Subject: Servo motor with holding brake, 60 mm flange

We build small gantries and robot axes, and the vertical ones must not drop when the power goes. We need an AC servo motor with a holding brake and a serial encoder, 20,000 a year.

Ratings: 360 W at 200 V, with 1.15 N m to 3000 rpm, 4.8 N m at peak and a top speed of 6000 rpm. Our amplifier gives 2.8 A continuously and 10.8 A at peak. The brake runs on 24 V, plus or minus 10%, and must hold 1.3 N m without power. The encoder must know its angle at switch-on, anywhere within one turn, in at least 100,000 steps.

A belt may pull 250 N across the shaft, 20 mm in front of the mounting face; the shaft also sees 68 N along its axis.

The motor fits our existing mounts: a 60 mm square flange, a pilot of 50 h7 by 3 mm, and four M5 screws on a 70 mm circle, driven from the motor's side. The shaft end is 14 h6, 25 mm long, ends 30 mm from the face and has an M5 thread. The mount is an aluminium plate of 250 x 250 x 6 mm in air of up to 40 C. Behind the face we have 140 mm, and above the shaft's axis 45 mm without plugs. Mass: 2 kg at most.

Our three plugs are fixed: power with M2 screws on 20 x 13.4 mm, brake and encoder on 16 x 7 mm. All sit on top, their cables must pass one another, and none may go in reversed or in another's place. With plugs on, the motor must meet IP67, except at the shaft's passage, which must keep out splashes and oil.

The maker should have, in house or nearby, machining, grinding, casting, forging, plastics and rubber moulding, presswork, powder metal, extrusion, welding, winding, heat treatment, plating and electronics assembly.

---

**What the ratings ask of shaft and winding**

Power is 1.15 N m x 314 rad/s = 361 W. At the amplifier's limits, the motor must give at least 1.15 / 2.8 = 0.41 N m per ampere continuously and 4.8 / 10.8 = 0.44 at peak, where the iron starts to saturate. At 6000 rpm its own voltage must still stay under 200 V. These pull against each other, so the number of turns has a narrow window.

The belt load hangs in front of the front bearing. With bearing centres 7 and 102 mm behind the mounting face, the front one carries 250 x 122 / 95 = 321 N and the rear one 71 N.

**Fitting motor, brake and encoder into 140 mm**

From the front come flange, wound frame, brake housing and encoder cover. The brake sits between rotor and rear bearing, where its housing also carries that bearing. The encoder is last, where it can be reached.

The winding decides the length. A distributed winding has crossing end turns, which stand out about 15 mm at each end. Coils wound on single teeth stand out 4.3 mm. The motor ends 126.3 mm behind the face; with distributed coils it would reach about 148 and miss the limit. So there are twelve teeth with one coil each, facing ten poles.

**Getting the torque out of a 54 mm stator**

The stator has a 34 mm bore and a 40 mm stack of 0.5 mm electrical steel. Four coils of 48 turns in series make a phase. With a gap field of about 1 T, the peak phase voltage at 3000 rpm is 2 x 192 x 0.93 x 1 x 0.017 x 0.04 x 314 = 76 V, or 54 V rms. That is 18 mV per rpm and 0.51 N m per ampere. Rated torque then takes 2.25 A. At 100 C the magnets lose about 9% of their field; it then takes 2.5 A and leaves 0.3 A for friction and iron loss.

A closed lamination ring would have to be needle-wound through 2 mm slot mouths, and the needle needs a lane in the slot. I split the ring into twelve T-shaped segments and wind each while it is open on both sides. A coil side has about 16 mm2 inside its film, and 48 turns of 0.55 mm over the enamel take 14.5 in square packing. Moulded caps insulate the tooth ends, and film wraps the coil sides. A ring-shaped board joins the coils in star, and epoxy buries the whole winding and carries its heat to the frame.

The rotor has two rows of ten NdFeB magnets. Twelve teeth and ten poles cog every 6 degrees, so the rows are staggered by 3. One lamination serves both rows: its magnet ribs stand 1.5 degrees off the key, and the second pack is turned over. At 6000 rpm each 3 g magnet pulls outward with 0.003 x 628² x 0.015 = 18 N. A glass-yarn band holds them and leaves 0.35 mm to the stator. Brass rings at both ends are drilled for balance.

**A frame that lets the mounting key past**

A plain 60 mm square body would cover the mounting screws. Corner notches of 10 x 10 mm let the M5 heads and their key pass. This leaves eight lobes round the bore: four take M3 tie bolts through the frame, and the others, in the housing behind, take the cover's screws. Even at 1 kN each, the tie bolts hold 4000 x 0.15 x 0.028 = 17 N m by friction, against 4.8.

The frame is extruded 6063. As a casting, one degree of draft over 64 mm would take 1.1 mm from a 3 mm wall. The extrusion carries a rib, which is milled back to the power plug's pad. At 200 C the frame grows 23e-6 x 54 x 180 = 0.22 mm and drops over a stator that is 0.09 oversize. Flange and brake housing have pockets, bosses and bearing seats, so at this volume they are die-cast in A380 and turned.

**Bearings and shaft**

The rotor enters the front bearing from behind, so the seal's track must be smaller than the bearing's bore. A 6003 allows a 16.9 mm track, distinct from the 14 h6 end. Its outer ring is clamped by a spring plate, estimated at 580 N and at 260 N in the worst stack of tolerances, against 68 N of thrust. The rear 6200 floats under a wave washer of 50 N. With thrust and preload the front bearing sees about 400 N. A rating of 6 kN gives (6000 / 400)³ = 3400 million turns, some 19,000 h at 3000 rpm.

The shaft is C45, hardened under the seal. The belt bends its 14 mm end at the shoulder with 250 x 15 = 3750 N mm, or 14 MPa; the peak torque adds 4800 / 539 = 9 MPa of shear.

**A brake that holds 1.3 N m and still lets go when hot**

Springs apply the brake and a coil releases it. One disc has two faces at a mean radius of 17.4 mm; at a friction of 0.25 it would need 1.3 / (2 x 0.25 x 0.0174) = 149 N of spring. I estimate the hot coil's pull at 21.6 V at 150 N, which leaves nothing. Two discs have four faces, and with six springs of 14 N they would hold 84 x 4 x 0.25 x 0.0174 = 1.46 N m. But 0.1 mm of wear leaves 81 N of spring, and they would then need a friction of 0.23. That leaves 8%, less than friction compounds scatter, and a falling axis can hurt someone. So there are three discs: their six faces hold 84 x 6 x 0.25 x 0.0174 = 2.19 N m, and worn they need a friction of 1.3 / (81 x 6 x 0.0174) = 0.15.

The discs slide on a splined, sintered hub. Two thin plates part them, and ground spacers set the 0.2 mm gap. A shield keeps dust from the rear bearing, and a rubber bung closes the lead port to the encoder.

**An encoder next to an electromagnet**

A magnetic encoder would be compact, but it would sit 17 mm behind the brake's yoke, whose stray field changes at each release. I use a chrome-on-glass disc, an infrared LED and a 17-bit detector: 131,072 steps a turn, without a battery. A chosen shim sets the 0.5 mm between disc and detector. The angle is to leave over RS-485; the board's line driver and 3.3 V regulator aren't in the model yet.

**Three plugs on one side, and water**

Power sits square, to one side of the middle. The brake and encoder pads are offset to the other side and turned 17 degrees, so that the cables pass one another. A filled corner keys the power plug, a corner block the encoder's and a central rib the brake's. The earth blade stands 0.6 mm higher than the phases and makes first. Each receptacle is moulded over its contacts and bonded into its pad. O-rings seal both ends of the frame and the cover.

**Assembly and service**

The flange gets its bearing and the frame its potted stator. The brake is built on a splined mandrel and slid onto the rotor's hub; then the rear bearing is pressed on. Rotor and housing go in together along a guide rod, since the magnets would otherwise snatch at the stator. Sleeves back the inner rings, so no ball takes the press. The encoder comes last. Its harness is long enough to plug in with the cover laid aside, so four screws open it for service. To change the brake, the housing and the rear bearing must be drawn off first.

**Check against the brief**

- Rated torque: not shown yet. Of the 2.8 A, hot magnets leave 0.3 A, and friction, iron loss and brake drag must still be worked out; the continuous rating is to be tested. Copper loss is 3 x 2.5² x 2.4 ohms hot = 45 W, and 56 W at the full 2.8 A; the temperature on the given plate is to be tested.
- Peak torque: likely missed when hot. I estimate 4.9 N m at 10.8 A, only 2% over the target, and about 4.5 with the magnets at 100 C. Wider teeth, which saturate later, must be worked out before release, then tested; more turns would raise the voltage at 6000 rpm.
- 6000 rpm: to be tested. The motor's own voltage is 186 V between phases, so only light load is likely there. How much must be worked out, and the buyer asked if it is enough.
- Holding torque: 2.19 N m at a friction of 0.25, and 2.11 with 0.1 mm of wear. The friction is to be tested; worn, the brake needs 0.15, which leaves 38%. The holding torque is to be tested too, and so is the drag of the released brake, as six faces share the 0.2 mm gap.
- Release at 21.6 V: to be tested. I expect it up to a gap of about 0.32 mm, which limits wear.
- Encoder: steps met, 131,072 a turn. Its serial output isn't shown yet: the line driver and regulator must be added to the board before release.
- Shaft loads: met, at 21 MPa with the peak torque added. Even five times that at a notch, 105 MPa, stays under the 250 or so that C45 bears in rotating bending. The front bearing lasts 19,000 h at 3000 rpm.
- Mounting face, shaft end and plug screws: met, drawn to the brief's sizes.
- Plugs reversed or exchanged: the three keys prevent it if the buyer's plugs have matching notches. The brief gives only their screws, so their drawings must be asked for. The cables' way past one another is to be tested with the plugs on.
- Length behind the face: met, 126.3 mm of 140. Height above the axis: met, 38.5 mm of 45. Mass: met, 1.7 kg of 2.
- IP67: to be tested with plugs on. The shaft's thin lip seal has no garter spring and is the weakest barrier; splashes and oil are to be tried on it too.
- Heat at the encoder: to be tested. I expect up to 100 C at the board, and its connector is rated for 105.

design.py (build123d, millimetres) builds the pieces and their assembly, and ends with product, the parts list, where each made piece names the folder of its shop programs. Its other words: bodies: what moves as one, the first standing still; joins: how the copies of a body hold; joints: a tree, each at 0 in the pose drawn; after: joints that move first; flexible: thin and springy; stops: copies that meet at the end of a range; springs: their two ends; cables: drawn only; order: each copy with the way it comes from, and how far; show: about six seconds of the product at work; stands: false if it is held, hung or bolted down; mounted: what a wall, door or bench holds; in_place: wound, tied or threaded where it sits; carries: the load of its use; yearly: how many are made in a year; spec: the ratings, loads, sizes and flows of such a product; drives: what moves each axis; tools: tool points with their payload. Part 1 of 2:

FILE: design.py
"""AC servo motor, 60 mm flange, 360 W, 200 V, with a 24 V holding brake and a serial encoder.

Pieces on the axis are built with z along the shaft toward the rear, y up, and x to the right as seen
from the rear. A name that ends in _AT is a station: the distance behind the mounting face.
"""

import math

from build123d import *


# ---- Body outline, shared by flange, frame, housing and cover
SIZE = 60
NOTCH, NOTCH_R, EDGE_R = 20, 4.5, 2  # corner notches leave room for the M5 mounting screws and their key
BORE_D = 54  # stator seat and both spigots
SPIGOT_D = BORE_D - 0.06
LEAD_IN = 0.4
CORD, GLAND_H, GLAND_L, GLAND_LEAD = 1, 0.8, 1.4, 0.3  # the frame's O-rings are squeezed by 17%
LOBE_X, LOBE_Y = 15.8, 25.8  # screw places in the eight lobes
TIE_AT_XY = [(LOBE_X, LOBE_Y), (-LOBE_Y, LOBE_X), (-LOBE_X, -LOBE_Y), (LOBE_Y, -LOBE_X)]
COVER_SCREW_XY = [(-x, y) for x, y in TIE_AT_XY]
DOWEL_XY = COVER_SCREW_XY[2]
DOWEL_D, DOWEL_L, DOWEL_IN = 3, 8, 5  # clocks flange and housing to the frame
DOWEL_SEAT_D, DOWEL_HOLE_D, DOWEL_HOLE_L = 2.97, 3.1, 4
CLEAR = {2: 2.4, 2.5: 2.9, 3: 3.4}  # clearance holes
PITCH = {2: 0.4, 2.5: 0.45, 3: 0.5, 5: 0.8}

# ---- Front flange: 60 mm servo face, pilot 50 h7, four M5 on PCD 70
FLANGE_T, EAR_T, EAR_R, FLANGE_DRAFT = 8, 6, 4.5, 2
MOUNT_PCD, MOUNT_D, MOUNT_SINK_D = 70, 5.5, 6.2
EDGE_BREAK, SLOT_BREAK = 0.3, 0.2  # on the plate's edges and its holes' rear mouths, and on the rims of the pilot's pockets
PILOT_D, PILOT_H = 50, 3
SLOT_R0, SLOT_R1, SLOT_RIB, SLOT_CORNER, SLOT_DEPTH = 20.3, 23.3, 7.6, 0.8, 2  # four arc pockets in the pilot
WELL_R0, WELL_R1, WELL_RIB, WELL_AT = 19.8, 24.8, 5, 2  # four wells between the ribs behind
SEAL_D, SEAL_L, SEAL_SUNK, SEAL_LEAD = 22, 3, 0.7, 0.2  # the mouth is the seat of a lip seal 17 x 22 x 3, which is pressed in from the front, lip outward
STOP_D, STOP_L, RING_ROOM_D = 20.8, 0.8, 30.5  # the seal's stop, which the circlip passes, and the room behind it for the bearing's inner ring
TIE_L, TIE_ROLLED_L, TIE_THREAD_L = 80, 12, 5.5  # M3 tie bolts

# ---- Bearings
FRONT_BEARING = (17, 35, 10, 22.8)  # 6003: bore, outside, width, inner ring
REAR_BEARING = (10, 30, 9, 16.4)  # 6200
SEAL_AT = SEAL_SUNK - PILOT_H
FRONT_BEARING_AT = 2
SHOULDER_AT = FRONT_BEARING_AT + FRONT_BEARING[2]
RETAINER_D, RETAINER_SEAT_D, RETAINER_BORE, RETAINER_T, RETAINER_PCD, RETAINER_THREAD_L = 50.2, 50.4, 36, 0.8, 42, 5.8
RETAINER_TAB_D, RETAINER_TAB_REACH, RETAINER_ROOT_R = 8, 2.5, 2  # four round tabs, midway between the screws, reach in over the outer ring
RETAINER_NIP = 0.3  # the outer ring stands so far proud: the spring plate clamps it with 580 N, and with 260 N on the narrowest ring in the deepest seat
RETAINER_AT = SHOULDER_AT - RETAINER_NIP
FLANGE_RIM_AT = RETAINER_AT + RETAINER_T
CLIP_D, CLIP_T, CLIP_GROOVE_D, CLIP_GROOVE_W = 19.5, 1, 16.2, 1.1  # a spiral ring without lugs, in the groove of DIN 471 for 17
WAVE_D, WAVE_BORE, WAVE_T, WAVE_H = 29.6, 24.6, 0.35, 1  # three waves, free height 2.1: 50 N of preload

# ---- Frame
FRAME_AT, FRAME_L = FLANGE_T, 64
LAND_D, LAND_L = 53.4, 5  # the shoulder that the stator stops on
LABEL_L, LABEL_H, LABEL_T, LABEL_AT = 32, 21, 0.1, 39

# ---- Stator: 12 teeth, 48 turns of 0.5 mm wire on each, four coils a phase, in star: 1.7 ohms, 17.9 mV/rpm, 0.51 N m/A, 4.9 N m at 10.8 A
TEETH, SHEET_T, SHEETS, STACK_AT = 12, 0.5, 80, 19.5
STACK_L, HALF_SECTOR = SHEETS * SHEET_T, 180 / TEETH
STATOR_D, STATOR_BORE = BORE_D + 0.09, 34  # the frame is shrunk on at 200 C, and is still 0.04 tight at full heat
TOOTH_W, SHOE_Y, YOKE_Y, SLOT_GAP, SLOT_R = 4.6, 18, 24, 2, 0.25
JOINT_R, TONGUE_D, TONGUE_PLAY = 25.95, 1, 0.05  # each tooth is a segment, wound by itself; tongue and groove line it up with the next
PEG_Y, PEG_D, PEG_L, PEG_HOLE_D = 25.3, 1.5, 2.5, 1.6
CAP_T, CAP_H, CAP_WALL = 1.5, 4.8, 0.9
CAP_INNER_W, CAP_OUTER_W, CAP_FOOT_Y = 7.2, 11.4, 26.5
LINER_T, LINER_PLAY, LINER_LAP, LINER_L = 0.125, 0.01, 3, STACK_L + 2 * CAP_T  # the film stands 1.5 out of the core at both ends
POST_Y, POST_D, POST_H = 25.75, 1.4, CAP_H + 1.6
COIL_Y0, COIL_Y1, COIL_WINDOW, COIL_END, COIL_GAP = SHOE_Y + 0.15, YOKE_Y - 0.15, TOOTH_W + 0.3, 2.8, 0.6  # room for 52 turns in layers
WIRE_D, LEAD_X, LEAD_Y, LEAD_L = 0.55, 2, 21.3, 2.2
STAR_AT = STACK_AT + STACK_L + CAP_H  # connection board
STAR_D, STAR_BORE, STAR_T, STAR_NOTCH_D, STAR_HOLE_D = 2 * POST_Y, 35.4, 1.2, POST_D + 0.2, 0.8
PHASE_R, PHASE_ANGLES, PHASE_HOLE_D = 19.8, (75, 105, 135), 1.1
POTTING_BORE, POTTING_COVER = STATOR_BORE + 0.2, 1.4  # the resin's depth over the board

# ---- Rotor: two rows of ten crowned magnets, staggered by half a cogging period
POLES, STAGGER = 10, 3
CORE_D, CORE_BORE, RIB_W, RIB_H = 26.6, 18.06, 0.8, 0.5
MAGNET_R, MAGNET_T, MAGNET_EDGE, MAGNET_ARC, MAGNET_L = CORE_D / 2 + 0.04, 3.1, 1.2, 32, STACK_L / 2 - 0.1
RING_D, RING_BORE, RING_T = 32.9, 18.04, 3
BAND_D, BAND_LAP = 33.3, 1
KEY_W, KEY_PLAY, ROTOR_KEY_Y, HUB_KEY_Y = 3, 0.08, 7.7, 6.6  # floors of the keyways

# ---- Brake: six springs of 14 N on six faces at a mean radius of 17.4 hold 2.19 N m at a friction of 0.25, and 2.11 with 0.1 of wear
# Hot and at 21.6 V, the coil pulls 150 N across the new gap and 92 N across 0.3, against 84 and 81 N of the springs.
PLATE_AT, PLATE_D, PLATE_BORE, PLATE_T = 69.6, 50.4, 24, 2
DISC_D, BAND_BORE, DISC_T, DISC_WEB = 38.3, 31, 2, 1.6  # only the outer band of a disc rubs
CENTRE_D, CENTRE_BORE, CENTRE_T = 48, 30, 0.8
ARMATURE_D, ARMATURE_BORE, ARMATURE_T, BRAKE_GAP = 48.6, 15, 2.6, 0.2  # set by grinding the spacers to the measured pack
DISC_AT = PLATE_AT + PLATE_T
CENTRE_AT = DISC_AT + DISC_T
DISCS, DISC_STEP = 3, DISC_T + CENTRE_T  # a centre plate parts each disc from the next
ARMATURE_AT = CENTRE_AT + (DISCS - 1) * DISC_STEP
YOKE_AT = ARMATURE_AT + ARMATURE_T + BRAKE_GAP
YOKE_D, YOKE_L, YOKE_BORE, YOKE_SEAT_D, YOKE_PILOT_L = 48.6, 15.8, 15, 48, 2.5
YOKE_PILOT_D = YOKE_SEAT_D - 0.03
GROOVE_D0, GROOVE_D1, GROOVE_L = 25, 37, 11.2
RECESS_D, RECESS_L = 31, 1.3  # takes the dust shield and the front of the rear bearing
SHIELD_BORE, SHIELD_T = 13.6, 0.3
SPRING_PCD, SPRINGS, SPRING_HOLE_D, SPRING_HOLE_L = (GROOVE_D1 + YOKE_D) / 2, 6, 3.8, 9
SPRING_D, SPRING_WIRE, SPRING_COILS, SPRING_FREE = 3.6, 0.6, 8, 11.5
SPRING_L = SPRING_HOLE_L + BRAKE_GAP
SPACER_PCD, SPACER_D, SPACER_BORE, SPACER_ANGLE, GUIDE_W = 43.4, 4.5, 2.7, 30, 4.7  # the spacers keep the loose discs within 0.3 of the axis
SPACER_L = YOKE_AT - DISC_AT
PLATE_THREAD_L, YOKE_THREAD_L, YOKE_SCREW_PCD, YOKE_SCREW_ANGLE = 5.2, 6, 42, 45
YOKE_DOWEL_D, YOKE_DOWEL_L, YOKE_DOWEL_ANGLE, YOKE_DOWEL_HOLE_L = 2.5, 6, 225, 3.8  # clocks the yoke to the housing
YOKE_DOWEL_SEAT_D, YOKE_DOWEL_HOLE_D = 2.48, 2.6
OUTLET_D, OUTLET_Z, OUTLET_ANGLE, GROMMET_BORE, GROMMET_L = 3, 9.5, 85, 2.2, 2.6
LEAD_WAY_W, LEAD_WAY_DEPTH = 4.8, 2.8  # the coil's leads and the receptacle's lie in it, on their way to the rear
SPLINES, SPLINE_D, SPLINE_ROOT_D, SPLINE_W, SPLINE_PLAY = 12, 22, 19, 2.6, 0.1
HUB_AT, HUB_L, HUB_BORE = 70, 8.8, 15.06

# ---- Brake housing
HOUSING_AT, HOUSING_L, HOUSING_DRAFT = FRAME_AT + FRAME_L, 31.3, 0.9
HOUSING_SPIGOT_L, ROOM_D, ROOM_DRAFT, YOKE_SEAT_L = 3.5, 51.2, 2, 2
FLOOR_Z = YOKE_AT + YOKE_L - HOUSING_AT
REAR_BEARING_AT = YOKE_AT + YOKE_L - 0.5
LIP_Z = REAR_BEARING_AT + REAR_BEARING[2] + WAVE_H - HOUSING_AT
REAR_SEAT_D = REAR_BEARING[1] + 0.01  # the outer ring floats
BOSS_D, BOSS_Z, BOSS_DRAFT, LIP_D = 35, 36.8, 2.5, 24
TRAY_D, TRAY_L = 50.6, 2.7  # takes the cover's spigot
COVER_CORD, COVER_GLAND_D, COVER_GLAND_L = 1.5, 52.6, 2  # milled; the cord is squeezed by 23%
TRAY_Z = HOUSING_L - TRAY_L
TIE_HEAD_D, TIE_HEAD_Z = 5.8, 11.5
LOBE_CORE_D, LOBE_CORE_L, LOBE_CORE_DRAFT = 4.4, 16.8, 2.6
COVER_THREAD_L, ENCODER_THREAD_L = 7, 7.2
PORT_D, PORT_R, BUNG_TIGHT = 5.6, 21.1, 0.1  # lets the brake's leads and their plug through the floor into the tray
BRAKE_WIRE_D, BRAKE_WIRE_R, BRAKE_WIRE_PITCH = 0.7, 22.1, 0.75  # four leads lie side by side in the bung
BRAKE_SOCKET, BRAKE_SOCKET_R, BRAKE_SOCKET_ANGLE = (7, 5, 3.5), 20.6, 5  # Molex PicoBlade, 2 ways, wire to wire; it lies in the tray

# ---- Encoder cover
COVER_AT, COVER_T, COVER_L, COVER_WALL, COVER_DRAFT = HOUSING_AT + HOUSING_L, 6, 23, 1.6, 1
COVER_INSET = 28.5 * math.tan(math.radians(HOUSING_DRAFT))  # the cover stands 0.04 proud of the housing's drafted end
CUP_W, CUP_R, CUP_EDGE_R = 39, 6, 3
COVER_SPIGOT_D, COVER_SPIGOT_BORE, COVER_SPIGOT_L, COVER_RING_D = TRAY_D - 0.3, 47.6, 2.4, 53
COVER_BOSS_D = 6.2
PRY_Y, PRY_W, PRY_L, PRY_DEPTH = 12.5, 7, 1.8, 0.6
CHIMNEY_X0, CHIMNEY_X1, CHIMNEY_Y, CHIMNEY_L = 10, 19.3, 13, 12  # leads the harness down from the pad
FLUE_TOP, FLUE_FOOT, FLUE_DEPTH = (0.8, 7.2, 3.6), (1.9, 4.2, 3), 19  # offset along the pad, width, length

# ---- Encoder: 17 bits, chrome on glass
SUPPORT_AT, SUPPORT_D, SUPPORT_H, SUPPORT_WALL, SUPPORT_BORE = HOUSING_AT + BOSS_Z, 33, 9, 1.5, 14
SUPPORT_PILOT_L, SUPPORT_GAP = 1.3, 3
LUG_PCD, LUG_D, LUG_ANGLE = 39, 5.4, 135
TRACK_R, LED_D, LED_L, LED_SOCKET_H, LED_PAD_R, LED_PAD_X, LED_HOLE_D = 10.5, 4, 3.5, 2.5, 15, 0.8, 0.6
CODE_AT, CODE_D, CODE_BORE, CODE_T = 114.3, 26, 8, 1
CODE_HUB_D, CODE_HUB_L, CODE_HUB_WEB = 12, 7, 2  # clamped at any angle: the poles' zero is measured at the end test and stored in the controller
CODE_NOSE_D = CODE_BORE - 0.2  # room to centre the disc's track on the running shaft, to 0.003, before its glue is cured
SHIM_D, SHIM_BORE, SHIM_T = 5.9, 3, 0.5  # DIN 988, 3 x 6: chosen in steps of 0.05 to the shaft's measured end, it sets the disc 0.5 from the detector
BOARD_AT, BOARD_T, BOARD_HOLE_D = SUPPORT_AT + SUPPORT_H, 1, 2.5  # room to shift the board to the best signal before its screws are tightened
DETECTOR_W, DETECTOR_H = 5, 2
BOARD_SOCKET, SOCKET_R, SOCKET_ANGLE = (5.35, 7, 2.9), 10.5, 40  # Molex Pico-Clasp, 5 ways: length, width, height
PLUG_IN, PLUG_OUT = 3.3, 1.3
HARNESS_D, LOOP_R = 0.6, 8  # the harness lies in a loop behind the board, 100 long in all, so that it is plugged in with the cover laid aside

# ---- Shaft: end 14 h6 x 25 with M5, then (diameter, station where it ends)
SHAFT_OUT, SHAFT_D, SHAFT_END_L = 30, 14, 25
END_THREAD, END_THREAD_L, END_CONE_D = 5, 12, 7.5
CODE_THREAD_L, CODE_CONE_D = 7, 4
COLLAR_D, COLLAR_LEAD_ANGLE = 16.9, 30  # the seal's track, 17 h11, hardened and ground; the bearing passes over it without touching
SHAFT_STEPS = [(SHAFT_D, SHAFT_END_L - SHAFT_OUT), (COLLAR_D, FRONT_BEARING_AT), (FRONT_BEARING[0] + 0.01, SHOULDER_AT), (20.5, STACK_AT - RING_T), (18, HUB_AT),
               (15, HUB_AT + HUB_L), (13, REAR_BEARING_AT), (REAR_BEARING[0] + 0.01, REAR_BEARING_AT + REAR_BEARING[2] + 0.5),
               (5.99, CODE_AT + CODE_T - CODE_HUB_WEB - SHIM_T)]
CODE_HUB_BORE = 6

# ---- Power receptacle: earth, U, V and W, each on two blades; it is bonded flush into a pad of the frame
POWER_X, POWER_AT = -6, 59.5
POWER_PAD_W, POWER_PAD_L, POWER_PAD_R, POWER_PAD_H, POWER_PAD_FOOT, POWER_PAD_EDGE = 24, 18, 1.5, 4, 0.5, 0.3
POWER_HOLES, POWER_THREAD_L = (20, 13.4), 4  # blind M2 for the plug's screws, which draw its gasket down on the pad
BASE_W, BASE_L, BASE_R, BASE_T, BASE_PLAY = 16, 14.6, 2, 3, 0.1
SHROUD_W, SHROUD_L, SHROUD_R, SHROUD_H, SHROUD_WALL, SHROUD_DEPTH = 13.8, 11.6, 1.3, 3.5, 0.9, 4.6
POWER_KEY, SHROUD_NOTCH = 1.8, 0.8  # a filled corner keeps a reversed plug out
WAYS, BLADE_PITCH, BLADE_ROWS, BLADE_W, BLADE_T = 4, 2.85, 5.4, 2.6, 0.5
BLADE_TOP, EARTH_TOP = 5.7, 6.3  # earth makes first and breaks last
BRIDGE_Z, BRIDGE_H, TAIL_Y, TAIL_W, TAIL_Z = 0.5, 0.9, 4.6, 1.2, -1.5
POCKET_W, POCKET_L, POCKET_DEPTH = 14.4, 13.6, 5  # in the frame, under the base
WINDOW_X, WINDOW_Y, WINDOW_W, WINDOW_L, WINDOW_DEPTH, CUTTER_R = 1.5, 4.4, 9.6, 4.8, 10.5, 1.6
EARTH_Y, EARTH_TURN, LUG_T, LUG_EYE_D, LUG_HOLE_D, LUG_REACH = -3.2, 15, 0.4, 5, 2.7, 6
EARTH_BAY = LUG_EYE_D + 0.2  # widens the pocket to the seat's wall
EARTH_X = (BASE_W - EARTH_BAY) / 2 + BASE_PLAY  # where the frame is thick enough for the earth screw's tip to stay clear of the stator

# ---- Brake and encoder receptacles, turned so that the plugs' cables pass one another
PAD_TURN = -17
BRAKE_PAD_X, BRAKE_PAD_AT, BRAKE_PAD_TOP = 2, 94.2, 31.5
ENCODER_PAD_X, ENCODER_PAD_AT, ENCODER_PAD_TOP, ENCODER_PAD_T = 16.1, 111.4, 33, 4
PAD_W, PAD_L, PAD_R, PAD_HOLES, PAD_THREAD_L = 20.6, 11.6, 2.3, (16, 7), 3.5  # M2 for the plugs' screws
INSERT_D, INSERT_L = 3, 3
SIGNAL_W, SIGNAL_L, SIGNAL_R, SIGNAL_H, SIGNAL_WALL, SIGNAL_FLOOR = 9.2, 5.3, 0.6, 7, 0.9, 1.5
SIGNAL_SUNK, SIGNAL_PLAY, THROAT_W, THROAT_L, THROAT_DEPTH = 1.5, 0.1, 6.6, 4.2, 6.5
THROAT_R, THROAT_DRAFT = 1.4, 4.5
SLEEVE_D, SLEEVE_BORE, SLEEVE_L = 3.4, 3, 5  # covers the brake pins' joints and keeps their leads off the throat
FLUTE_W, FLUTE_H, FLUTE_DEPTH, FLUTE_Z = 6.6, 0.8, 0.2, (3.4, 5.1)  # two shallow grooves in the front wall
ENCODER_KEY, BRAKE_KEY = 1.2, 0.9  # a block in one corner, and a rib in the middle of the rear wall: neither plug goes in reversed, or in the other's place
PIN_PITCH, PIN_ROWS, PIN_W, PIN_T, PIN_TOP, PIN_TAIL = 1.6, 1.6, 0.6, 0.4, 5.5, 1


def tan(degrees):
    return math.tan(math.radians(degrees))


def polar(r, degrees):
    return r * math.cos(math.radians(degrees)), r * math.sin(math.radians(degrees))


def circle_of(pcd, count, start=0):
    return [polar(pcd / 2, start + k * 360 / count) for k in range(count)]


def grid_of(width, length):
    return [(i * width / 2, j * length / 2) for i in (-1, 1) for j in (-1, 1)]


def on_top(x, y, z, turn=0):
    """A plane that faces up; its x runs to the right as seen from the shaft end, its y toward the rear."""
    return Plane((x, y, z), x_dir=(-math.cos(math.radians(turn)), 0, math.sin(math.radians(turn))), z_dir=(0, 1, 0))


POWER_PAD = on_top(POWER_X, SIZE / 2 + POWER_PAD_H, POWER_AT - FRAME_AT)  # in the frame
BRAKE_PAD = on_top(BRAKE_PAD_X, BRAKE_PAD_TOP, BRAKE_PAD_AT - HOUSING_AT, PAD_TURN)  # in the housing
ENCODER_PAD = on_top(ENCODER_PAD_X, ENCODER_PAD_TOP, ENCODER_PAD_AT - COVER_AT, PAD_TURN)  # in the cover
PAD_FOOT = Plane(ENCODER_PAD.offset(-ENCODER_PAD_T).origin, x_dir=(1, 0, 0), z_dir=(0, 1, -tan(0.7)))  # its drafted underside
MOUNT_XY = circle_of(MOUNT_PCD, 4, 45)
RETAINER_XY = circle_of(RETAINER_PCD, 4, 45)
SPRING_XY = circle_of(SPRING_PCD, SPRINGS)
SPACER_XY = circle_of(SPACER_PCD, 3, SPACER_ANGLE)
YOKE_SCREW_XY = circle_of(YOKE_SCREW_PCD, 3, YOKE_SCREW_ANGLE)
YOKE_DOWEL_XY = polar(SPRING_PCD / 2, YOKE_DOWEL_ANGLE)
PORT_XY = polar(PORT_R, OUTLET_ANGLE)
LUG_XY = circle_of(LUG_PCD, 2, LUG_ANGLE)
TOOTH_ANGLES = [k * 360 / TEETH for k in range(TEETH)]
BLADE_X = [(k - (WAYS - 1) / 2) * BLADE_PITCH for k in range(WAYS)]
ENCODER_PIN_XY = [(i * PIN_PITCH, j * PIN_ROWS / 2) for j in (-1, 1) for i in (-1, 0, 1)]
BRAKE_PIN_XY = [(i * PIN_PITCH / 2, 0) for i in (-1, 1)]
EARTH_PLACE, *PHASE_PLACES = [Plane.YZ.offset(x - BLADE_T / 2).location for x in BLADE_X]  # in the power receptacle


# ---- Sketches that several pieces share

def half_section(points):
    """A profile of (radius, z) points to revolve about z."""
    with BuildSketch(Plane.XZ) as sketch:
        with BuildLine():
            Polyline(*points, close=True)
        make_face()
    return sketch.sketch


def annulus(outside, bore, z=0):
    with BuildSketch(Plane.XY.offset(z)) as sketch:
        Circle(outside / 2)
        Circle(bore / 2, mode=Mode.SUBTRACT)
    return sketch.sketch


def rounded(plane, width, length, radius):
    with BuildSketch(plane) as sketch:
        RectangleRounded(width, length, radius)
    return sketch.sketch


def discs(places, d, z):
    with BuildSketch(Plane.XY.offset(z)) as sketch:
        with Locations(*places):
            Circle(d / 2)
    return sketch.sketch


def body_outline(z=0, inset=0):
    half, notch = SIZE / 2 - inset, NOTCH - inset
    with BuildSketch(Plane.XY.offset(z)) as sketch:
        Rectangle(2 * half, 2 * notch)
        Rectangle(2 * notch, 2 * half)
        fillet([v for v in sketch.vertices() if abs(abs(v.X) - abs(v.Y)) < 0.01], NOTCH_R + inset)
        fillet([v for v in sketch.vertices() if max(abs(v.X), abs(v.Y)) > half - 0.01], max(EDGE_R - inset, 0.8))
    return sketch.sketch


def arc_pockets(r0, r1, rib, corner, z):
    """Four arcs between diagonal ribs."""
    with BuildSketch(Plane.XY.offset(z)) as sketch:
        Circle(r1)
        Circle(r0, mode=Mode.SUBTRACT)
        for turn in (45, -45):
            Rectangle(SIZE, rib, rotation=turn, mode=Mode.SUBTRACT)
        fillet([v for v in sketch.vertices() if min(abs(v.X), abs(v.Y)) > 1], corner)
    return sketch.sketch


def lugged_disc(d, lug_d, z=0):
    """A disc with the encoder's two screw lugs."""
    with BuildSketch(Plane.XY.offset(z)) as sketch:
        Circle(d / 2)
        SlotCenterToCenter(LUG_PCD, lug_d, rotation=LUG_ANGLE)
        fillet([v for v in sketch.vertices() if abs(math.hypot(v.X, v.Y) - d / 2) < 0.01 and abs(v.Y) > 1], 1)
    return sketch.sketch


def spline_outline(play=0):
    with BuildSketch() as sketch:
        with PolarLocations(0, SPLINES // 2):
            Rectangle(2 * SPLINE_D, SPLINE_W + 2 * play)
        Circle(SPLINE_D / 2 + 3 * play, mode=Mode.INTERSECT)
        Circle(SPLINE_ROOT_D / 2 + 3 * play)
        fillet(sketch.vertices(), 0.3)
    return sketch.sketch


def keyed_bore(d, key_y):
    with BuildSketch() as sketch:
        Circle(d / 2)
        with Locations((0, key_y + KEY_PLAY)):
            Rectangle(KEY_W - KEY_PLAY, d, align=(Align.CENTER, Align.MIN), mode=Mode.SUBTRACT)
    return sketch.sketch


def tapped_hole(d, length):
    """A blind thread with its core hole and drill point, to be placed in a face and subtracted; it runs toward -z."""
    core, depth = (d - PITCH[d]) / 2, core_depth(d, length)
    with BuildPart() as hole:
        revolve(half_section([(0, 0), (d / 2, 0), (d / 2, -length), (core, -length), (core, -depth), (0, -depth - core * tan(20))]), Axis.Z)
    return hole.part


def core_depth(d, length):
    return length + 2 * PITCH[d]


def facing_front(places, z):
    return [Pos(x, y, z) * Rot(180, 0, 0) for x, y in places]


def facing_rear(places, z):
    return [Pos(x, y, z) for x, y in places]


def flat_ring(outside, bore, thickness):
    with BuildPart() as ring:
        extrude(annulus(outside, bore), thickness)
    return ring.part


# ---- Housing pieces

def flange_blank(stock=0):
    """The square plate and the step behind its ears, drafted from the parting at the ears' backs."""
    with BuildPart() as blank:
        extrude(rounded(Plane.XY.offset(EAR_T), SIZE, SIZE, EAR_R), -EAR_T - stock, taper=FLANGE_DRAFT)
        extrude(body_outline(EAR_T), FLANGE_T - EAR_T + stock, taper=2 * FLANGE_DRAFT)
    return blank.part


def flange_pockets():
    """The cast pockets in both faces, run out past the machining stock."""
    with BuildPart() as pockets:
        extrude(arc_pockets(SLOT_R0 - 0.1, SLOT_R1 + 0.1, SLOT_RIB - 0.2, SLOT_CORNER + 0.1, -PILOT_H - 1), SLOT_DEPTH + 1, dir=(0, 0, 1), taper=6)
        extrude(arc_pockets(WELL_R0, WELL_R1, WELL_RIB, 1.8, FLANGE_RIM_AT + 1), FLANGE_RIM_AT + 1 - WELL_AT, dir=(0, 0, -1), taper=3.2)
        for floor, radius in ((WELL_AT, 0.8), (SLOT_DEPTH - PILOT_H, 0.5)):
            fillet([e for e in pockets.edges() if abs(e.center().Z - floor) < 0.01], radius)
    return pockets.part


def flange_bore():
    """From the rear: the retainer's recess, the bearing's seat and the seal's stop."""
    recess, seat, room, stop = RETAINER_SEAT_D / 2, FRONT_BEARING[1] / 2, RING_ROOM_D / 2, SEAL_AT + SEAL_L + STOP_L
    return [(recess + 0.3, FLANGE_RIM_AT), (recess, FLANGE_RIM_AT - 0.3), (recess, RETAINER_AT), (seat + LEAD_IN, RETAINER_AT), (seat, RETAINER_AT - LEAD_IN),
            (seat, FRONT_BEARING_AT), (room, FRONT_BEARING_AT), (room, stop), (STOP_D / 2, stop), (STOP_D / 2, SEAL_AT + SEAL_L)]


def flange_mouth():
    """From the front: the seal's seat."""
    return [(SEAL_D / 2 + SEAL_LEAD, -PILOT_H), (SEAL_D / 2, SEAL_AT), (SEAL_D / 2, SEAL_AT + SEAL_L)]


def make_front_flange():
    pilot, spigot = PILOT_D / 2, SPIGOT_D / 2
    with BuildPart() as flange:
        add(flange_blank())
        chamfer(flange.edges().group_by(Axis.Z)[0], EDGE_BREAK)
        revolve(half_section([(0, -PILOT_H), (pilot - 0.3, -PILOT_H), (pilot, 0.3 - PILOT_H), (pilot, 1), (spigot, 1), (spigot, FLANGE_RIM_AT - LEAD_IN),
                              (spigot - LEAD_IN, FLANGE_RIM_AT), (0, FLANGE_RIM_AT)]), Axis.Z)
        revolve(half_section([(0, FLANGE_RIM_AT), *flange_bore(), *flange_mouth()[::-1], (0, -PILOT_H)]), Axis.Z, mode=Mode.SUBTRACT)
        add(flange_pockets(), mode=Mode.SUBTRACT)
        chamfer([e for e in flange.edges().group_by(Axis.Z)[0] if SLOT_R0 - 0.1 < math.hypot(e.center().X, e.center().Y) < SLOT_R1 + 0.1], SLOT_BREAK)
        with Locations(*facing_front(MOUNT_XY, 0)):
            CounterSinkHole(MOUNT_D / 2, MOUNT_SINK_D / 2, EAR_T, 90)
        chamfer([e for e in flange.edges().filter_by(GeomType.CIRCLE) if abs(e.radius - MOUNT_D / 2) < 0.01 and abs(e.arc_center.Z - EAR_T) < 0.01], EDGE_BREAK)
        with Locations(*facing_rear(TIE_AT_XY, FLANGE_T)):
            add(tapped_hole(3, TIE_THREAD_L), mode=Mode.SUBTRACT)
        with Locations(*facing_rear(RETAINER_XY, RETAINER_AT)):
            add(tapped_hole(2, RETAINER_THREAD_L), mode=Mode.SUBTRACT)
        with Locations((*DOWEL_XY, FLANGE_T)):
            Hole(DOWEL_HOLE_D / 2, DOWEL_HOLE_L)
    return flange.part


def frame_mouth():
    """The O-ring gland at each end of the bore: (radius, depth)."""
    r = BORE_D / 2
    return [(r + GLAND_H + GLAND_LEAD, 0), (r + GLAND_H, GLAND_LEAD), (r + GLAND_H, GLAND_L), (r + 0.2, GLAND_L), (r, GLAND_L + 0.4)]


def frame_land():
    """The land in front of the stator, from its slope to its shoulder: (radius, z)."""
    r, land, shoulder = BORE_D / 2, LAND_D / 2, STACK_AT - FRAME_AT
    return [(r, shoulder - LAND_L - 0.6), (land, shoulder - LAND_L), (land, shoulder), (r, shoulder)]


def power_pad():
    """The pad with the blend at its foot, which runs out on the side where the top face ends."""
    foot = POWER_PAD.offset(-POWER_PAD_H)
    with BuildPart() as pad:
        extrude(rounded(foot, POWER_PAD_W + 4 * POWER_PAD_FOOT, POWER_PAD_L + 4 * POWER_PAD_FOOT, POWER_PAD_R), -1)
        extrude(rounded(foot, POWER_PAD_W, POWER_PAD_L, POWER_PAD_R), POWER_PAD_H)
        fillet(pad.faces().filter_by(Axis.Y).sort_by(Axis.Y)[1].inner_wires()[0].edges(), POWER_PAD_FOOT)
        chamfer(pad.edges().group_by(Axis.Y)[-1], POWER_PAD_EDGE)
        split(bisect_by=Plane.YZ.offset(POWER_X - POWER_PAD_W / 2))
    return pad.part


def make_stator_frame():
    with BuildPart() as frame:
        extrude(body_outline(), FRAME_L)
        add(power_pad())
        revolve(half_section([(0, 0), *frame_mouth(), *frame_land(), *[(r, FRAME_L - z) for r, z in frame_mouth()[::-1]], (0, FRAME_L)]), Axis.Z, mode=Mode.SUBTRACT)
        extrude(discs(TIE_AT_XY, CLEAR[3], 0), FRAME_L, mode=Mode.SUBTRACT)
        with Locations((*DOWEL_XY, 0), (*DOWEL_XY, FRAME_L)):
            Cylinder(DOWEL_SEAT_D / 2, 2 * (DOWEL_IN + 0.5), mode=Mode.SUBTRACT)
        extrude(rounded(POWER_PAD, BASE_W + 2 * BASE_PLAY, BASE_L + 2 * BASE_PLAY, BASE_R + BASE_PLAY), -BASE_T, mode=Mode.SUBTRACT)
        extrude(rounded(POWER_PAD, POCKET_W, POCKET_L, CUTTER_R), -POCKET_DEPTH, mode=Mode.SUBTRACT)
        with BuildSketch(POWER_PAD), Locations((EARTH_X, EARTH_Y)):
            RectangleRounded(EARTH_BAY, EARTH_BAY, CUTTER_R)
        extrude(amount=-POCKET_DEPTH, mode=Mode.SUBTRACT)
        with BuildSketch(POWER_PAD), Locations((WINDOW_X, WINDOW_Y)):
            RectangleRounded(WINDOW_W, WINDOW_L, CUTTER_R)
        extrude(amount=-WINDOW_DEPTH, mode=Mode.SUBTRACT)
        with Locations(POWER_PAD):
            with Locations(*grid_of(*POWER_HOLES)):
                add(tapped_hole(2, POWER_THREAD_L), mode=Mode.SUBTRACT)
            with Locations((EARTH_X, EARTH_Y)):
                Hole(2.5 / 2, WINDOW_DEPTH)
    return frame.part


def housing_blank(stock=0):
    """The drafted body with the brake pad, the tray for the cover and the bearing boss."""
    gland, floor = COVER_GLAND_D / 2 - stock / 2, HOUSING_L - COVER_GLAND_L + stock / 2
    with BuildPart() as blank:
        extrude(body_outline(-stock, -stock * tan(HOUSING_DRAFT)), HOUSING_L + stock, taper=HOUSING_DRAFT)
        extrude(rounded(BRAKE_PAD.offset(-2.5), PAD_W + 0.2, PAD_L + 0.2, PAD_R), 2.5, taper=5)
        fillet(blank.faces().sort_by(Axis.Y)[-1].edges(), 0.4)
        revolve(half_section([(0, TRAY_Z), (TRAY_D / 2, TRAY_Z), (TRAY_D / 2, floor), (gland, floor), (gland, HOUSING_L - GLAND_LEAD),
                              (gland + GLAND_LEAD, HOUSING_L), (0, HOUSING_L)]), Axis.Z, mode=Mode.SUBTRACT)
        extrude(lugged_disc(BOSS_D, LUG_D + 0.4, TRAY_Z), BOSS_Z - TRAY_Z + stock, taper=BOSS_DRAFT)
        fillet([e for e in blank.edges() if abs(e.center().Z - TRAY_Z) < 0.01 and e.bounding_box().size.Z < 0.01], 0.5)
    return blank.part


def receptacle_seat(pad):
    """The sunk seat of a signal receptacle."""
    with BuildPart() as seat:
        extrude(rounded(pad, SIGNAL_W + 2 * SIGNAL_PLAY, SIGNAL_L + 2 * SIGNAL_PLAY, SIGNAL_R), -SIGNAL_SUNK)
    return seat.part


def housing_throat():
    """The way of the brake leads, from the receptacle's seat into the housing."""
    with BuildPart() as throat:
        add(receptacle_seat(BRAKE_PAD))
        extrude(rounded(BRAKE_PAD.offset(-SIGNAL_SUNK), THROAT_W, THROAT_L, THROAT_R), -THROAT_DEPTH, taper=THROAT_DRAFT)
    return throat.part


def lobe_cores():
    """Cored holes that keep the lobes' walls even; the dowel's lobe is left out."""
    with BuildPart() as cores:
        extrude(discs([p for p in COVER_SCREW_XY if p != DOWEL_XY], LOBE_CORE_D, -1), LOBE_CORE_L + 1, taper=LOBE_CORE_DRAFT)
    return cores.part


def room_radius(z):
    return ROOM_D / 2 - (z + HOUSING_SPIGOT_L) * tan(ROOM_DRAFT)


def housing_bore():
    ledge, seat, bearing = FLOOR_Z - YOKE_SEAT_L, YOKE_SEAT_D / 2, REAR_SEAT_D / 2
    return [(seat + LEAD_IN, ledge), (seat, ledge + LEAD_IN), (seat, FLOOR_Z), (bearing + LEAD_IN, FLOOR_Z), (bearing, FLOOR_Z + LEAD_IN), (bearing, LIP_Z),
            (LIP_D / 2, LIP_Z), (LIP_D / 2, BOSS_Z)]


def make_brake_housing():
    spigot, front, ledge = SPIGOT_D / 2, -HOUSING_SPIGOT_L, FLOOR_Z - YOKE_SEAT_L
    with BuildPart() as housing:
        add(housing_blank())
        revolve(half_section([(0, front), (spigot - LEAD_IN, front), (spigot, front + LEAD_IN), (spigot, 0), (0, 0)]), Axis.Z)
        revolve(half_section([(0, front), (room_radius(front), front), (room_radius(ledge), ledge), *housing_bore(), (0, BOSS_Z)]), Axis.Z, mode=Mode.SUBTRACT)
        add([housing_throat(), lobe_cores()], mode=Mode.SUBTRACT)
        with Locations(*facing_rear(TIE_AT_XY, HOUSING_L)):
            CounterBoreHole(CLEAR[3] / 2, TIE_HEAD_D / 2, HOUSING_L - TIE_HEAD_Z, HOUSING_L)
        for places, d in ((YOKE_SCREW_XY, CLEAR[2.5]), ([YOKE_DOWEL_XY], YOKE_DOWEL_SEAT_D), ([PORT_XY], PORT_D)):
            extrude(discs(places, d, FLOOR_Z), TRAY_Z - FLOOR_Z, mode=Mode.SUBTRACT)
        extrude(discs([DOWEL_XY], DOWEL_HOLE_D, 0), DOWEL_HOLE_L, mode=Mode.SUBTRACT)
        with Locations(*facing_rear(COVER_SCREW_XY, HOUSING_L)):
            add(tapped_hole(3, COVER_THREAD_L), mode=Mode.SUBTRACT)
        with Locations(*facing_rear(LUG_XY, BOSS_Z)):
            add(tapped_hole(2, ENCODER_THREAD_L), mode=Mode.SUBTRACT)
        with Locations(BRAKE_PAD), Locations(*grid_of(*PAD_HOLES)):
            add(tapped_hole(2, PAD_THREAD_L), mode=Mode.SUBTRACT)
    return housing.part


def cup_room():
    with BuildPart() as room:
        extrude(rounded(Plane.XY, CUP_W - 2 * COVER_WALL + 0.2, CUP_W - 2 * COVER_WALL + 0.2, CUP_R - COVER_WALL), COVER_L - COVER_WALL, taper=COVER_DRAFT)
        fillet(room.edges().group_by(Axis.Z)[-1], CUP_EDGE_R - COVER_WALL)
    return room.part


def cover_flue():
    """The way of the encoder harness, from the receptacle's seat down into the cup."""
    with BuildPart() as flue:
        loft([rounded(Plane(ENCODER_PAD.location * Pos(x, 0, -depth)), width, length, 1.2) for (x, width, length), depth in ((FLUE_TOP, SIGNAL_SUNK), (FLUE_FOOT, FLUE_DEPTH))])
    return flue.part


def pry_notches():
    with BuildPart() as notches:
        with Locations(*[(side * (SIZE / 2 - COVER_INSET), -side * PRY_Y, 0) for side in (1, -1)]):
            Box(2 * PRY_DEPTH, PRY_W, PRY_L, align=(Align.CENTER, Align.CENTER, Align.MIN))
    return notches.part


def make_encoder_cover():
    hollow, pad_foot = COVER_T - COVER_WALL, ENCODER_PAD_TOP - ENCODER_PAD_T
    with BuildPart() as pad:
        extrude(rounded(ENCODER_PAD.offset(-ENCODER_PAD_T - 0.5), PAD_W + 0.1, PAD_L + 0.1, PAD_R), ENCODER_PAD_T + 0.5, taper=0.6)
        split(bisect_by=PAD_FOOT)
    with BuildPart() as cover:
        extrude(rounded(Plane.XY, CUP_W + 0.2, CUP_W + 0.2, CUP_R), COVER_L, taper=COVER_DRAFT)
        fillet(cover.edges().group_by(Axis.Z)[-1], CUP_EDGE_R)
        extrude(body_outline(0, COVER_INSET), COVER_T, taper=COVER_DRAFT)
        with BuildSketch(Plane.XY.offset(hollow)):
            Polygon((CHIMNEY_X0, CHIMNEY_Y), (CHIMNEY_X1 - 1, CHIMNEY_Y), (CHIMNEY_X1, NOTCH), (CHIMNEY_X1, pad_foot + 0.3), (CHIMNEY_X0, pad_foot + 0.3), align=None)
        extrude(amount=CHIMNEY_L - hollow, taper=COVER_DRAFT)
        add(pad.part)
        # Hollow flange: an outer wall, the screw bosses and the ring that carries the spigot stay.
        extrude(body_outline(0, COVER_INSET + COVER_WALL), hollow, taper=COVER_DRAFT, mode=Mode.SUBTRACT)
        extrude(discs(COVER_SCREW_XY, COVER_BOSS_D, hollow), -hollow, taper=COVER_DRAFT)
        ring, bore, spigot = COVER_RING_D / 2, COVER_SPIGOT_BORE / 2, COVER_SPIGOT_D / 2
        revolve(half_section([(bore, -COVER_SPIGOT_L), (spigot - 0.3, -COVER_SPIGOT_L), (spigot, 0.5 - COVER_SPIGOT_L), (spigot, 0), (ring, 0), (ring + 0.1, hollow),
                              (bore - 0.15, hollow)]), Axis.Z)
        add([cup_room(), cover_flue(), receptacle_seat(ENCODER_PAD), pry_notches()], mode=Mode.SUBTRACT)
        extrude(discs(COVER_SCREW_XY, CLEAR[3], 0), COVER_T, taper=0.6, mode=Mode.SUBTRACT)
        with Locations(ENCODER_PAD), Locations(*grid_of(*PAD_HOLES)):
            Hole(INSERT_D / 2, INSERT_L)
    return cover.part


def make_tie_bolt():
    """Longer than stock M3 screws come; its head is that of ISO 4762"""
    with BuildPart() as bolt:
        revolve(half_section([(0, -TIE_L), (1.2, -TIE_L), (1.5, 0.4 - TIE_L), (1.5, 0), (2.75, 0), (2.75, 2.7), (2.45, 3), (0, 3)]), Axis.Z)
        with BuildSketch(Plane.XY.offset(3)):
            RegularPolygon(2.5 / 2, 6, major_radius=False)
        extrude(amount=-1.6, mode=Mode.SUBTRACT)
    return bolt.part


def make_label():
    with BuildPart() as label:
        extrude(rounded(Plane.XY, LABEL_L, LABEL_H, 0.5), LABEL_T)
    return label.part


# ---- Stator

def stator_slot():
    """One slot, between the tooth on the y axis and the next one clockwise."""
    half, turn = TOOTH_W / 2, HALF_SECTOR
    across = math.cos(math.radians(turn))
    mouth = [(y * tan(turn) - SLOT_GAP / 2 / across, y) for y in (STATOR_BORE / 2 - 2, SHOE_Y)]
    side = [*mouth, (half, SHOE_Y), (half, YOKE_Y)]
    other = [Vector(-x, y).rotate(Axis.Z, -2 * turn) for x, y in side[::-1]]
    with BuildSketch() as sketch:
        with BuildLine():
            Polyline(*side, (YOKE_Y * tan(turn), YOKE_Y), *other, close=True)
        make_face()
        fillet([v for v in sketch.vertices() if math.hypot(v.X, v.Y) > STATOR_BORE / 2], SLOT_R)
    return sketch.sketch


def make_stator_lamination():
    """One sheet of a T-shaped segment: a tooth with its share of the yoke, a tongue on one side and a groove on the other."""
    slot, right, left = stator_slot(), 90 - HALF_SECTOR, 90 + HALF_SECTOR
    with BuildPart() as lamination:
        with BuildSketch():
            Polygon((0, 0), polar(SIZE, right), polar(SIZE, left), align=None)
            add(annulus(STATOR_D, STATOR_BORE), mode=Mode.INTERSECT)
            with PolarLocations(0, 2, angular_range=4 * HALF_SECTOR):
                add(slot, mode=Mode.SUBTRACT)
            with Locations(polar(JOINT_R, right)):
                Circle(TONGUE_D / 2)
            with Locations(polar(JOINT_R, left)):
                Circle(TONGUE_D / 2 + TONGUE_PLAY, mode=Mode.SUBTRACT)
            with Locations((0, PEG_Y)):
                Circle(PEG_HOLE_D / 2, mode=Mode.SUBTRACT)
        extrude(amount=SHEET_T)
    return lamination.part


def liner_corners(inset):
    """The corners of the folded film, so far inside its outer face: inner flap, shoe, tooth, yoke, outer flap."""
    x, top, foot, middle = TOOTH_W / 2 + inset, YOKE_Y - inset, SHOE_Y + inset, (SHOE_Y + YOKE_Y) / 2
    outer, inner = [(depth + inset) / math.cos(math.radians(HALF_SECTOR)) for depth in (LINER_PLAY, 2 * LINER_PLAY + LINER_T)]
    inner_flap = [(y * tan(HALF_SECTOR) - inner, y) for y in (middle + LINER_LAP / 2, foot)]
    outer_flap = [(y * tan(HALF_SECTOR) - outer, y) for y in (top, middle - LINER_LAP / 2)]
    return [*inner_flap, (x, foot), (x, top), *outer_flap]


def make_slot_liner():
    """Wraps one side of a coil all round: after winding, its two flaps are folded over each other, and so also part the phases."""
    with BuildPart() as liner:
        with BuildSketch():
            with BuildLine():
                FilletPolyline(*liner_corners(0), radius=SLOT_R)
                FilletPolyline(*liner_corners(LINER_T), radius=SLOT_R - LINER_T)
                for end in (0, -1):
                    Line(liner_corners(0)[end], liner_corners(LINER_T)[end])
            make_face()
        extrude(amount=LINER_L / 2, both=True)
    return liner.part


def make_tooth_insulator():
    """Caps the end of a tooth, between the ends of its liners; the coil lies between the two walls, and the post locates the connection board."""
    inner, outer = SHOE_Y - CAP_WALL / 2, YOKE_Y + CAP_WALL / 2
    with BuildPart() as cap:
        with Locations((0, (inner + outer) / 2, 0)):
            Box(TOOTH_W, outer - inner, CAP_T, align=(Align.CENTER, Align.CENTER, Align.MIN))
        fillet(cap.edges().filter_by(Axis.Y).group_by(Axis.Z)[-1], 0.6)
        with BuildSketch():
            Polygon((-CAP_OUTER_W / 2 + 0.5, outer), (CAP_OUTER_W / 2 - 0.5, outer), (1.2, CAP_FOOT_Y), (-1.2, CAP_FOOT_Y), align=None)
        extrude(amount=CAP_T)
        with BuildSketch():
            with Locations((0, inner)):
                RectangleRounded(CAP_INNER_W, CAP_WALL, 0.3)
            with Locations((0, outer)):
                RectangleRounded(CAP_OUTER_W, CAP_WALL, 0.3)
            with Locations((0, (outer + POST_Y) / 2)):
                Rectangle(CAP_WALL, POST_Y - outer)
        extrude(amount=CAP_H, taper=0.6)
        extrude(discs([(0, POST_Y)], POST_D, CAP_T), POST_H - CAP_T, taper=0.6)
        extrude(discs([(0, PEG_Y)], PEG_D, 0), -PEG_L)
        chamfer(cap.edges().group_by(Axis.Z)[0], 0.3)
    return cap.part


def coil_outside(y0, y1):
    """The outside of a winding between these heights on its tooth, with its two ends; the stack's middle is z = 0."""
    length = LINER_L + 2 * COIL_END
    with BuildPart() as coil:
        loft([rounded(Plane.XZ.offset(-y), 2 * y * tan(HALF_SECTOR) - COIL_GAP, length, COIL_END) for y in (y0, y1)])
        extrude(discs([(-LEAD_X, LEAD_Y), (LEAD_X, LEAD_Y)], WIRE_D, length / 2 - 0.5), LEAD_L + 0.5)
    return coil.part


def make_coil():
    with BuildPart() as coil:
        add(coil_outside(COIL_Y0, COIL_Y1))
        extrude(rounded(Plane.XZ, COIL_WINDOW, LINER_L, 0.6), -YOKE_Y, mode=Mode.SUBTRACT)
    return coil.part


def coil_ends(angle):
    """Where the start and the finish of the coil at that angle pass the connection board."""
    return [tuple(Vector(x, LEAD_Y).rotate(Axis.Z, angle - 90))[:2] for x in (LEAD_X, -LEAD_X)]


def make_connection_board():
    with BuildPart() as board:
        with BuildSketch():
            add(annulus(STAR_D, STAR_BORE))
            with PolarLocations(POST_Y, TEETH):
                Circle(STAR_NOTCH_D / 2, mode=Mode.SUBTRACT)
            with Locations(*[p for angle in TOOTH_ANGLES for p in coil_ends(angle)]):
                Circle(STAR_HOLE_D / 2, mode=Mode.SUBTRACT)
            with Locations(*[polar(PHASE_R, angle) for angle in PHASE_ANGLES]):
                Circle(PHASE_HOLE_D / 2, mode=Mode.SUBTRACT)
        extrude(amount=STAR_T)
    return board.part


def make_potting():
    """Cast under vacuum round a mandrel: it shuts the slots' mouths and buries the coils' ends, the board and the feet of its leads.
    The stack's middle is z = 0."""
    slot, cap, coil, end = stator_slot(), make_tooth_insulator(), coil_outside(SHOE_Y - 0.1, YOKE_Y + 0.1), STACK_L / 2
    with BuildPart() as potting:
        with BuildSketch():
            with PolarLocations(0, TEETH):
                add(slot)
            Circle(POTTING_BORE / 2, mode=Mode.SUBTRACT)
        extrude(amount=end, both=True)
        extrude(annulus(LAND_D, POTTING_BORE, -end), -CAP_H)
        extrude(annulus(BORE_D, POTTING_BORE, end), CAP_H + STAR_T + POTTING_COVER)
        with BuildSketch():  # the liners
            RegularPolygon(YOKE_Y, TEETH, major_radius=False, rotation=HALF_SECTOR)
            RegularPolygon(SHOE_Y, TEETH, major_radius=False, rotation=HALF_SECTOR, mode=Mode.SUBTRACT)
        extrude(amount=LINER_L / 2, both=True, mode=Mode.SUBTRACT)
        extrude(annulus(STAR_D, STAR_BORE, end + CAP_H), STAR_T, mode=Mode.SUBTRACT)
        with PolarLocations(0, TEETH):
            add(coil, mode=Mode.SUBTRACT)
            with Locations(Pos(0, 0, end), Pos(0, 0, -end) * OVER):
                add(cap, mode=Mode.SUBTRACT)
    return potting.part


# ---- Shaft and rotor

def shaft_profile(stock=lambda d: 0):
    """(radius, station) from the shaft end to the rear, with a lead-in at every step."""
    points, start, widest, before = [], -SHAFT_OUT, max(SHAFT_STEPS), 0
    for d, end in SHAFT_STEPS:
        r, lead_in = d / 2 + stock(d), LEAD_IN + stock(d)
        slope = lead_in / tan(COLLAR_LEAD_ANGLE if d == COLLAR_D else 45)
        points += [(r - lead_in, start), (r, start + slope)] if end < widest[1] and r - before > lead_in else [(r, start)]
        points += [(r, end - lead_in), (r - lead_in, end)] if end > widest[1] else [(r, end)]
        start, before = end, r
    return points


KEYWAYS = [(STACK_AT, HUB_AT, ROTOR_KEY_Y), (HUB_AT - 0.5, HUB_AT + HUB_L, HUB_KEY_Y)]  # centre of the closed end, open end, floor
SHAFT_TAIL_AT = SHAFT_STEPS[-1][1]

def make_shaft():
    with BuildPart() as shaft:
        revolve(half_section([(0, -SHAFT_OUT), *shaft_profile(), (0, SHAFT_TAIL_AT)]), Axis.Z)
        extrude(annulus(SIZE, CLIP_GROOVE_D, FRONT_BEARING_AT - CLIP_GROOVE_W), CLIP_GROOVE_W, mode=Mode.SUBTRACT)
        for start, end, floor in KEYWAYS:
            with BuildSketch(on_top(0, floor, start)):
                SlotCenterPoint((0, (end - start) / 2), (0, 0), KEY_W)
            extrude(amount=KEY_W, mode=Mode.SUBTRACT)
        for place, d, length, cone in ((Pos(0, 0, -SHAFT_OUT) * Rot(180, 0, 0), END_THREAD, END_THREAD_L, END_CONE_D), (Pos(0, 0, SHAFT_TAIL_AT), 3, CODE_THREAD_L, CODE_CONE_D)):
            with Locations(place):
                add(tapped_hole(d, length), mode=Mode.SUBTRACT)
                Cone(0, cone / 2, cone / 2 / tan(30), align=(Align.CENTER, Align.CENTER, Align.MAX), mode=Mode.SUBTRACT)  # 60 degree centre
    return shaft.part


def make_rotor_lamination():
    """The ribs stand half the stagger off the key, so that the second pack, turned over, gives the stagger"""
    with BuildPart() as lamination:
        with BuildSketch():
            Circle(CORE_D / 2)
            with PolarLocations(CORE_D / 2, POLES, 90 + STAGGER / 2):
                Rectangle(2 * RIB_H, RIB_W)
            add(keyed_bore(CORE_BORE, ROTOR_KEY_Y), mode=Mode.SUBTRACT)
        extrude(amount=SHEET_T)
    return lamination.part


def make_magnet():
    half = MAGNET_ARC / 2
    with BuildPart() as magnet:
        with BuildSketch():
            with BuildLine():
                back = ThreePointArc(polar(MAGNET_R, -half), (MAGNET_R, 0), polar(MAGNET_R, half))
                crown = ThreePointArc(polar(MAGNET_R + MAGNET_EDGE, -half), (MAGNET_R + MAGNET_T, 0), polar(MAGNET_R + MAGNET_EDGE, half))
                Line(back @ 0, crown @ 0)
                Line(back @ 1, crown @ 1)
            make_face()
        extrude(amount=MAGNET_L, dir=(0, 0, 1))
    return magnet.part


def make_balance_ring():
    with BuildPart() as ring:
        extrude(annulus(RING_D, RING_BORE), RING_T)
        chamfer(ring.edges().group_by(Axis.Z)[0], 0.3)
    return ring.part


def make_bearing_retainer():
    """A flat spring plate: it seats under its screws and springs between them, where its tabs are drawn into the outer ring by the nip."""
    with BuildPart() as retainer:
        with BuildSketch() as plate:
            add(annulus(RETAINER_D, RETAINER_BORE))
            with PolarLocations((RETAINER_BORE + RETAINER_TAB_D) / 2 - RETAINER_TAB_REACH, len(RETAINER_XY)):
                Circle(RETAINER_TAB_D / 2)
            fillet([v for v in plate.vertices() if min(abs(v.X), abs(v.Y)) > 1], RETAINER_ROOT_R)
        extrude(amount=RETAINER_T)
        extrude(discs(RETAINER_XY, CLEAR[2], 0), RETAINER_T, mode=Mode.SUBTRACT)
    return retainer.part


# ---- Brake

def lead_way():
    with BuildSketch() as sketch:
        with PolarLocations(YOKE_D / 2, 1, OUTLET_ANGLE):
            RectangleRounded(2 * LEAD_WAY_DEPTH, LEAD_WAY_W, 0.8)
    return sketch.sketch


def make_brake_yoke():
    r, bore, pilot = YOKE_D / 2, YOKE_BORE / 2, YOKE_PILOT_D / 2
    with BuildPart() as yoke:
        revolve(half_section([(bore, 0), (r, 0), (r, YOKE_L - YOKE_PILOT_L), (pilot, YOKE_L - YOKE_PILOT_L), (pilot, YOKE_L - LEAD_IN), (pilot - LEAD_IN, YOKE_L),
                              (RECESS_D / 2, YOKE_L), (RECESS_D / 2, YOKE_L - RECESS_L), (bore, YOKE_L - RECESS_L)]), Axis.Z)
        extrude(annulus(GROOVE_D1, GROOVE_D0), GROOVE_L, mode=Mode.SUBTRACT)
        extrude(lead_way(), YOKE_L, mode=Mode.SUBTRACT)
        extrude(discs(SPRING_XY, SPRING_HOLE_D, 0), SPRING_HOLE_L, mode=Mode.SUBTRACT)
        with Locations(*facing_front(SPACER_XY, 0)):
            add(tapped_hole(2.5, PLATE_THREAD_L), mode=Mode.SUBTRACT)
        with Locations(*facing_rear(YOKE_SCREW_XY, YOKE_L)):
            add(tapped_hole(2.5, YOKE_THREAD_L), mode=Mode.SUBTRACT)
        extrude(discs([YOKE_DOWEL_XY], YOKE_DOWEL_HOLE_D, YOKE_L), -YOKE_DOWEL_HOLE_L, mode=Mode.SUBTRACT)
        with Locations(Plane((*polar(r, OUTLET_ANGLE), OUTLET_Z), z_dir=(*polar(1, OUTLET_ANGLE), 0))):
            Hole(OUTLET_D / 2, r - GROOVE_D1 / 2 + 1)
    return yoke.part


def guided_plate(outside, bore, thickness):
    """A ring whose three notches slide on the spacers, which take its torque."""
    with BuildPart() as plate:
        with BuildSketch():
            add(annulus(outside, bore))
            with PolarLocations(SPACER_PCD / 2, 3, SPACER_ANGLE):
                SlotCenterPoint((GUIDE_W, 0), (0, 0), GUIDE_W, mode=Mode.SUBTRACT)
        extrude(amount=thickness)
    return plate.part


def make_brake_armature():
    return guided_plate(ARMATURE_D, ARMATURE_BORE, ARMATURE_T)


def make_centre_plate():
    return guided_plate(CENTRE_D, CENTRE_BORE, CENTRE_T)


def make_brake_plate():
    with BuildPart() as plate:
        extrude(annulus(PLATE_D, PLATE_BORE), PLATE_T)
        extrude(discs(SPACER_XY, SPACER_BORE, 0), PLATE_T, mode=Mode.SUBTRACT)
    return plate.part


def make_brake_spacer():
    return flat_ring(SPACER_D, SPACER_BORE, SPACER_L)


def make_brake_disc():
    """Solid friction compound, with its spline moulded in."""
    relief = (DISC_T - DISC_WEB) / 2
    with BuildPart() as disc:
        extrude(annulus(DISC_D, BAND_BORE), DISC_T)
        extrude(discs([(0, 0)], BAND_BORE, relief), DISC_WEB)
        extrude(spline_outline(SPLINE_PLAY), DISC_T, dir=(0, 0, 1), mode=Mode.SUBTRACT)
    return disc.part


def make_brake_hub():
    with BuildPart() as hub:
        extrude(spline_outline(), HUB_L, dir=(0, 0, 1))
        extrude(keyed_bore(HUB_BORE, HUB_KEY_Y), HUB_L, dir=(0, 0, 1), mode=Mode.SUBTRACT)
        # The teeth are eased where the discs come on; the flat at their tips spares the punch's edge.
        tip, land = SPLINE_D / 2, HUB_L - LEAD_IN
        revolve(half_section([(tip - 0.9, HUB_L), (tip - 0.2, land), (tip + 1, land), (tip + 1, HUB_L)]), Axis.Z, mode=Mode.SUBTRACT)
    return hub.part


def make_brake_spring():
    return flat_ring(SPRING_D, SPRING_D - 2 * SPRING_WIRE, SPRING_L)


def make_dust_shield():
    return flat_ring(RECESS_D - 0.1, SHIELD_BORE, SHIELD_T)


# ---- Encoder

def make_encoder_hub():
    r, nose, bore, seat, web = CODE_HUB_D / 2, CODE_NOSE_D / 2, CODE_HUB_BORE / 2, CODE_HUB_L - CODE_T, CODE_HUB_L - CODE_HUB_WEB
    with BuildPart() as hub:
        revolve(half_section([(bore + 0.3, 0), (r - 0.3, 0), (r, 0.3), (r, seat), (nose, seat), (nose, CODE_HUB_L - 0.3), (nose - 0.3, CODE_HUB_L),
                              (CLEAR[3] / 2, CODE_HUB_L), (CLEAR[3] / 2, web), (bore, web), (bore, 0.3)]), Axis.Z)
    return hub.part


def make_encoder_support():
    """Holds the LED under the code disc, shuts out stray light and carries the board."""
    inside, pilot = SUPPORT_D / 2 - SUPPORT_WALL - 0.1, LIP_D - 0.1
    with BuildPart() as support:
        extrude(lugged_disc(SUPPORT_D, LUG_D), SUPPORT_H, taper=0.6)
        revolve(half_section([(0, SUPPORT_WALL), (inside - 0.1, SUPPORT_WALL), (inside, SUPPORT_H), (0, SUPPORT_H)]), Axis.Z, mode=Mode.SUBTRACT)
        extrude(annulus(pilot, pilot - 2.4), -SUPPORT_PILOT_L)
        chamfer(support.faces().sort_by(Axis.Z)[0].outer_wire().edges(), 0.3)
        extrude(discs([(0, 0)], SUPPORT_BORE, 0), SUPPORT_WALL, mode=Mode.SUBTRACT)
        extrude(annulus(LED_D + 2.1, LED_D + 0.1, SUPPORT_WALL).moved(Pos(0, -TRACK_R)), LED_SOCKET_H)
        with BuildSketch(Plane.XY.offset(SUPPORT_H)), Locations((0, -TRACK_R)):  # way of the LED's leads
            Rectangle(SUPPORT_GAP, SUPPORT_D / 2 - TRACK_R + 1, align=(Align.CENTER, Align.MAX))
        extrude(amount=SUPPORT_WALL - SUPPORT_H, taper=1, mode=Mode.SUBTRACT)
        extrude(discs(LUG_XY, CLEAR[2], SUPPORT_H), -SUPPORT_H, taper=0.6, mode=Mode.SUBTRACT)
    return support.part


LED_PADS = [(x, -LED_PAD_R) for x in (-LED_PAD_X, LED_PAD_X)]
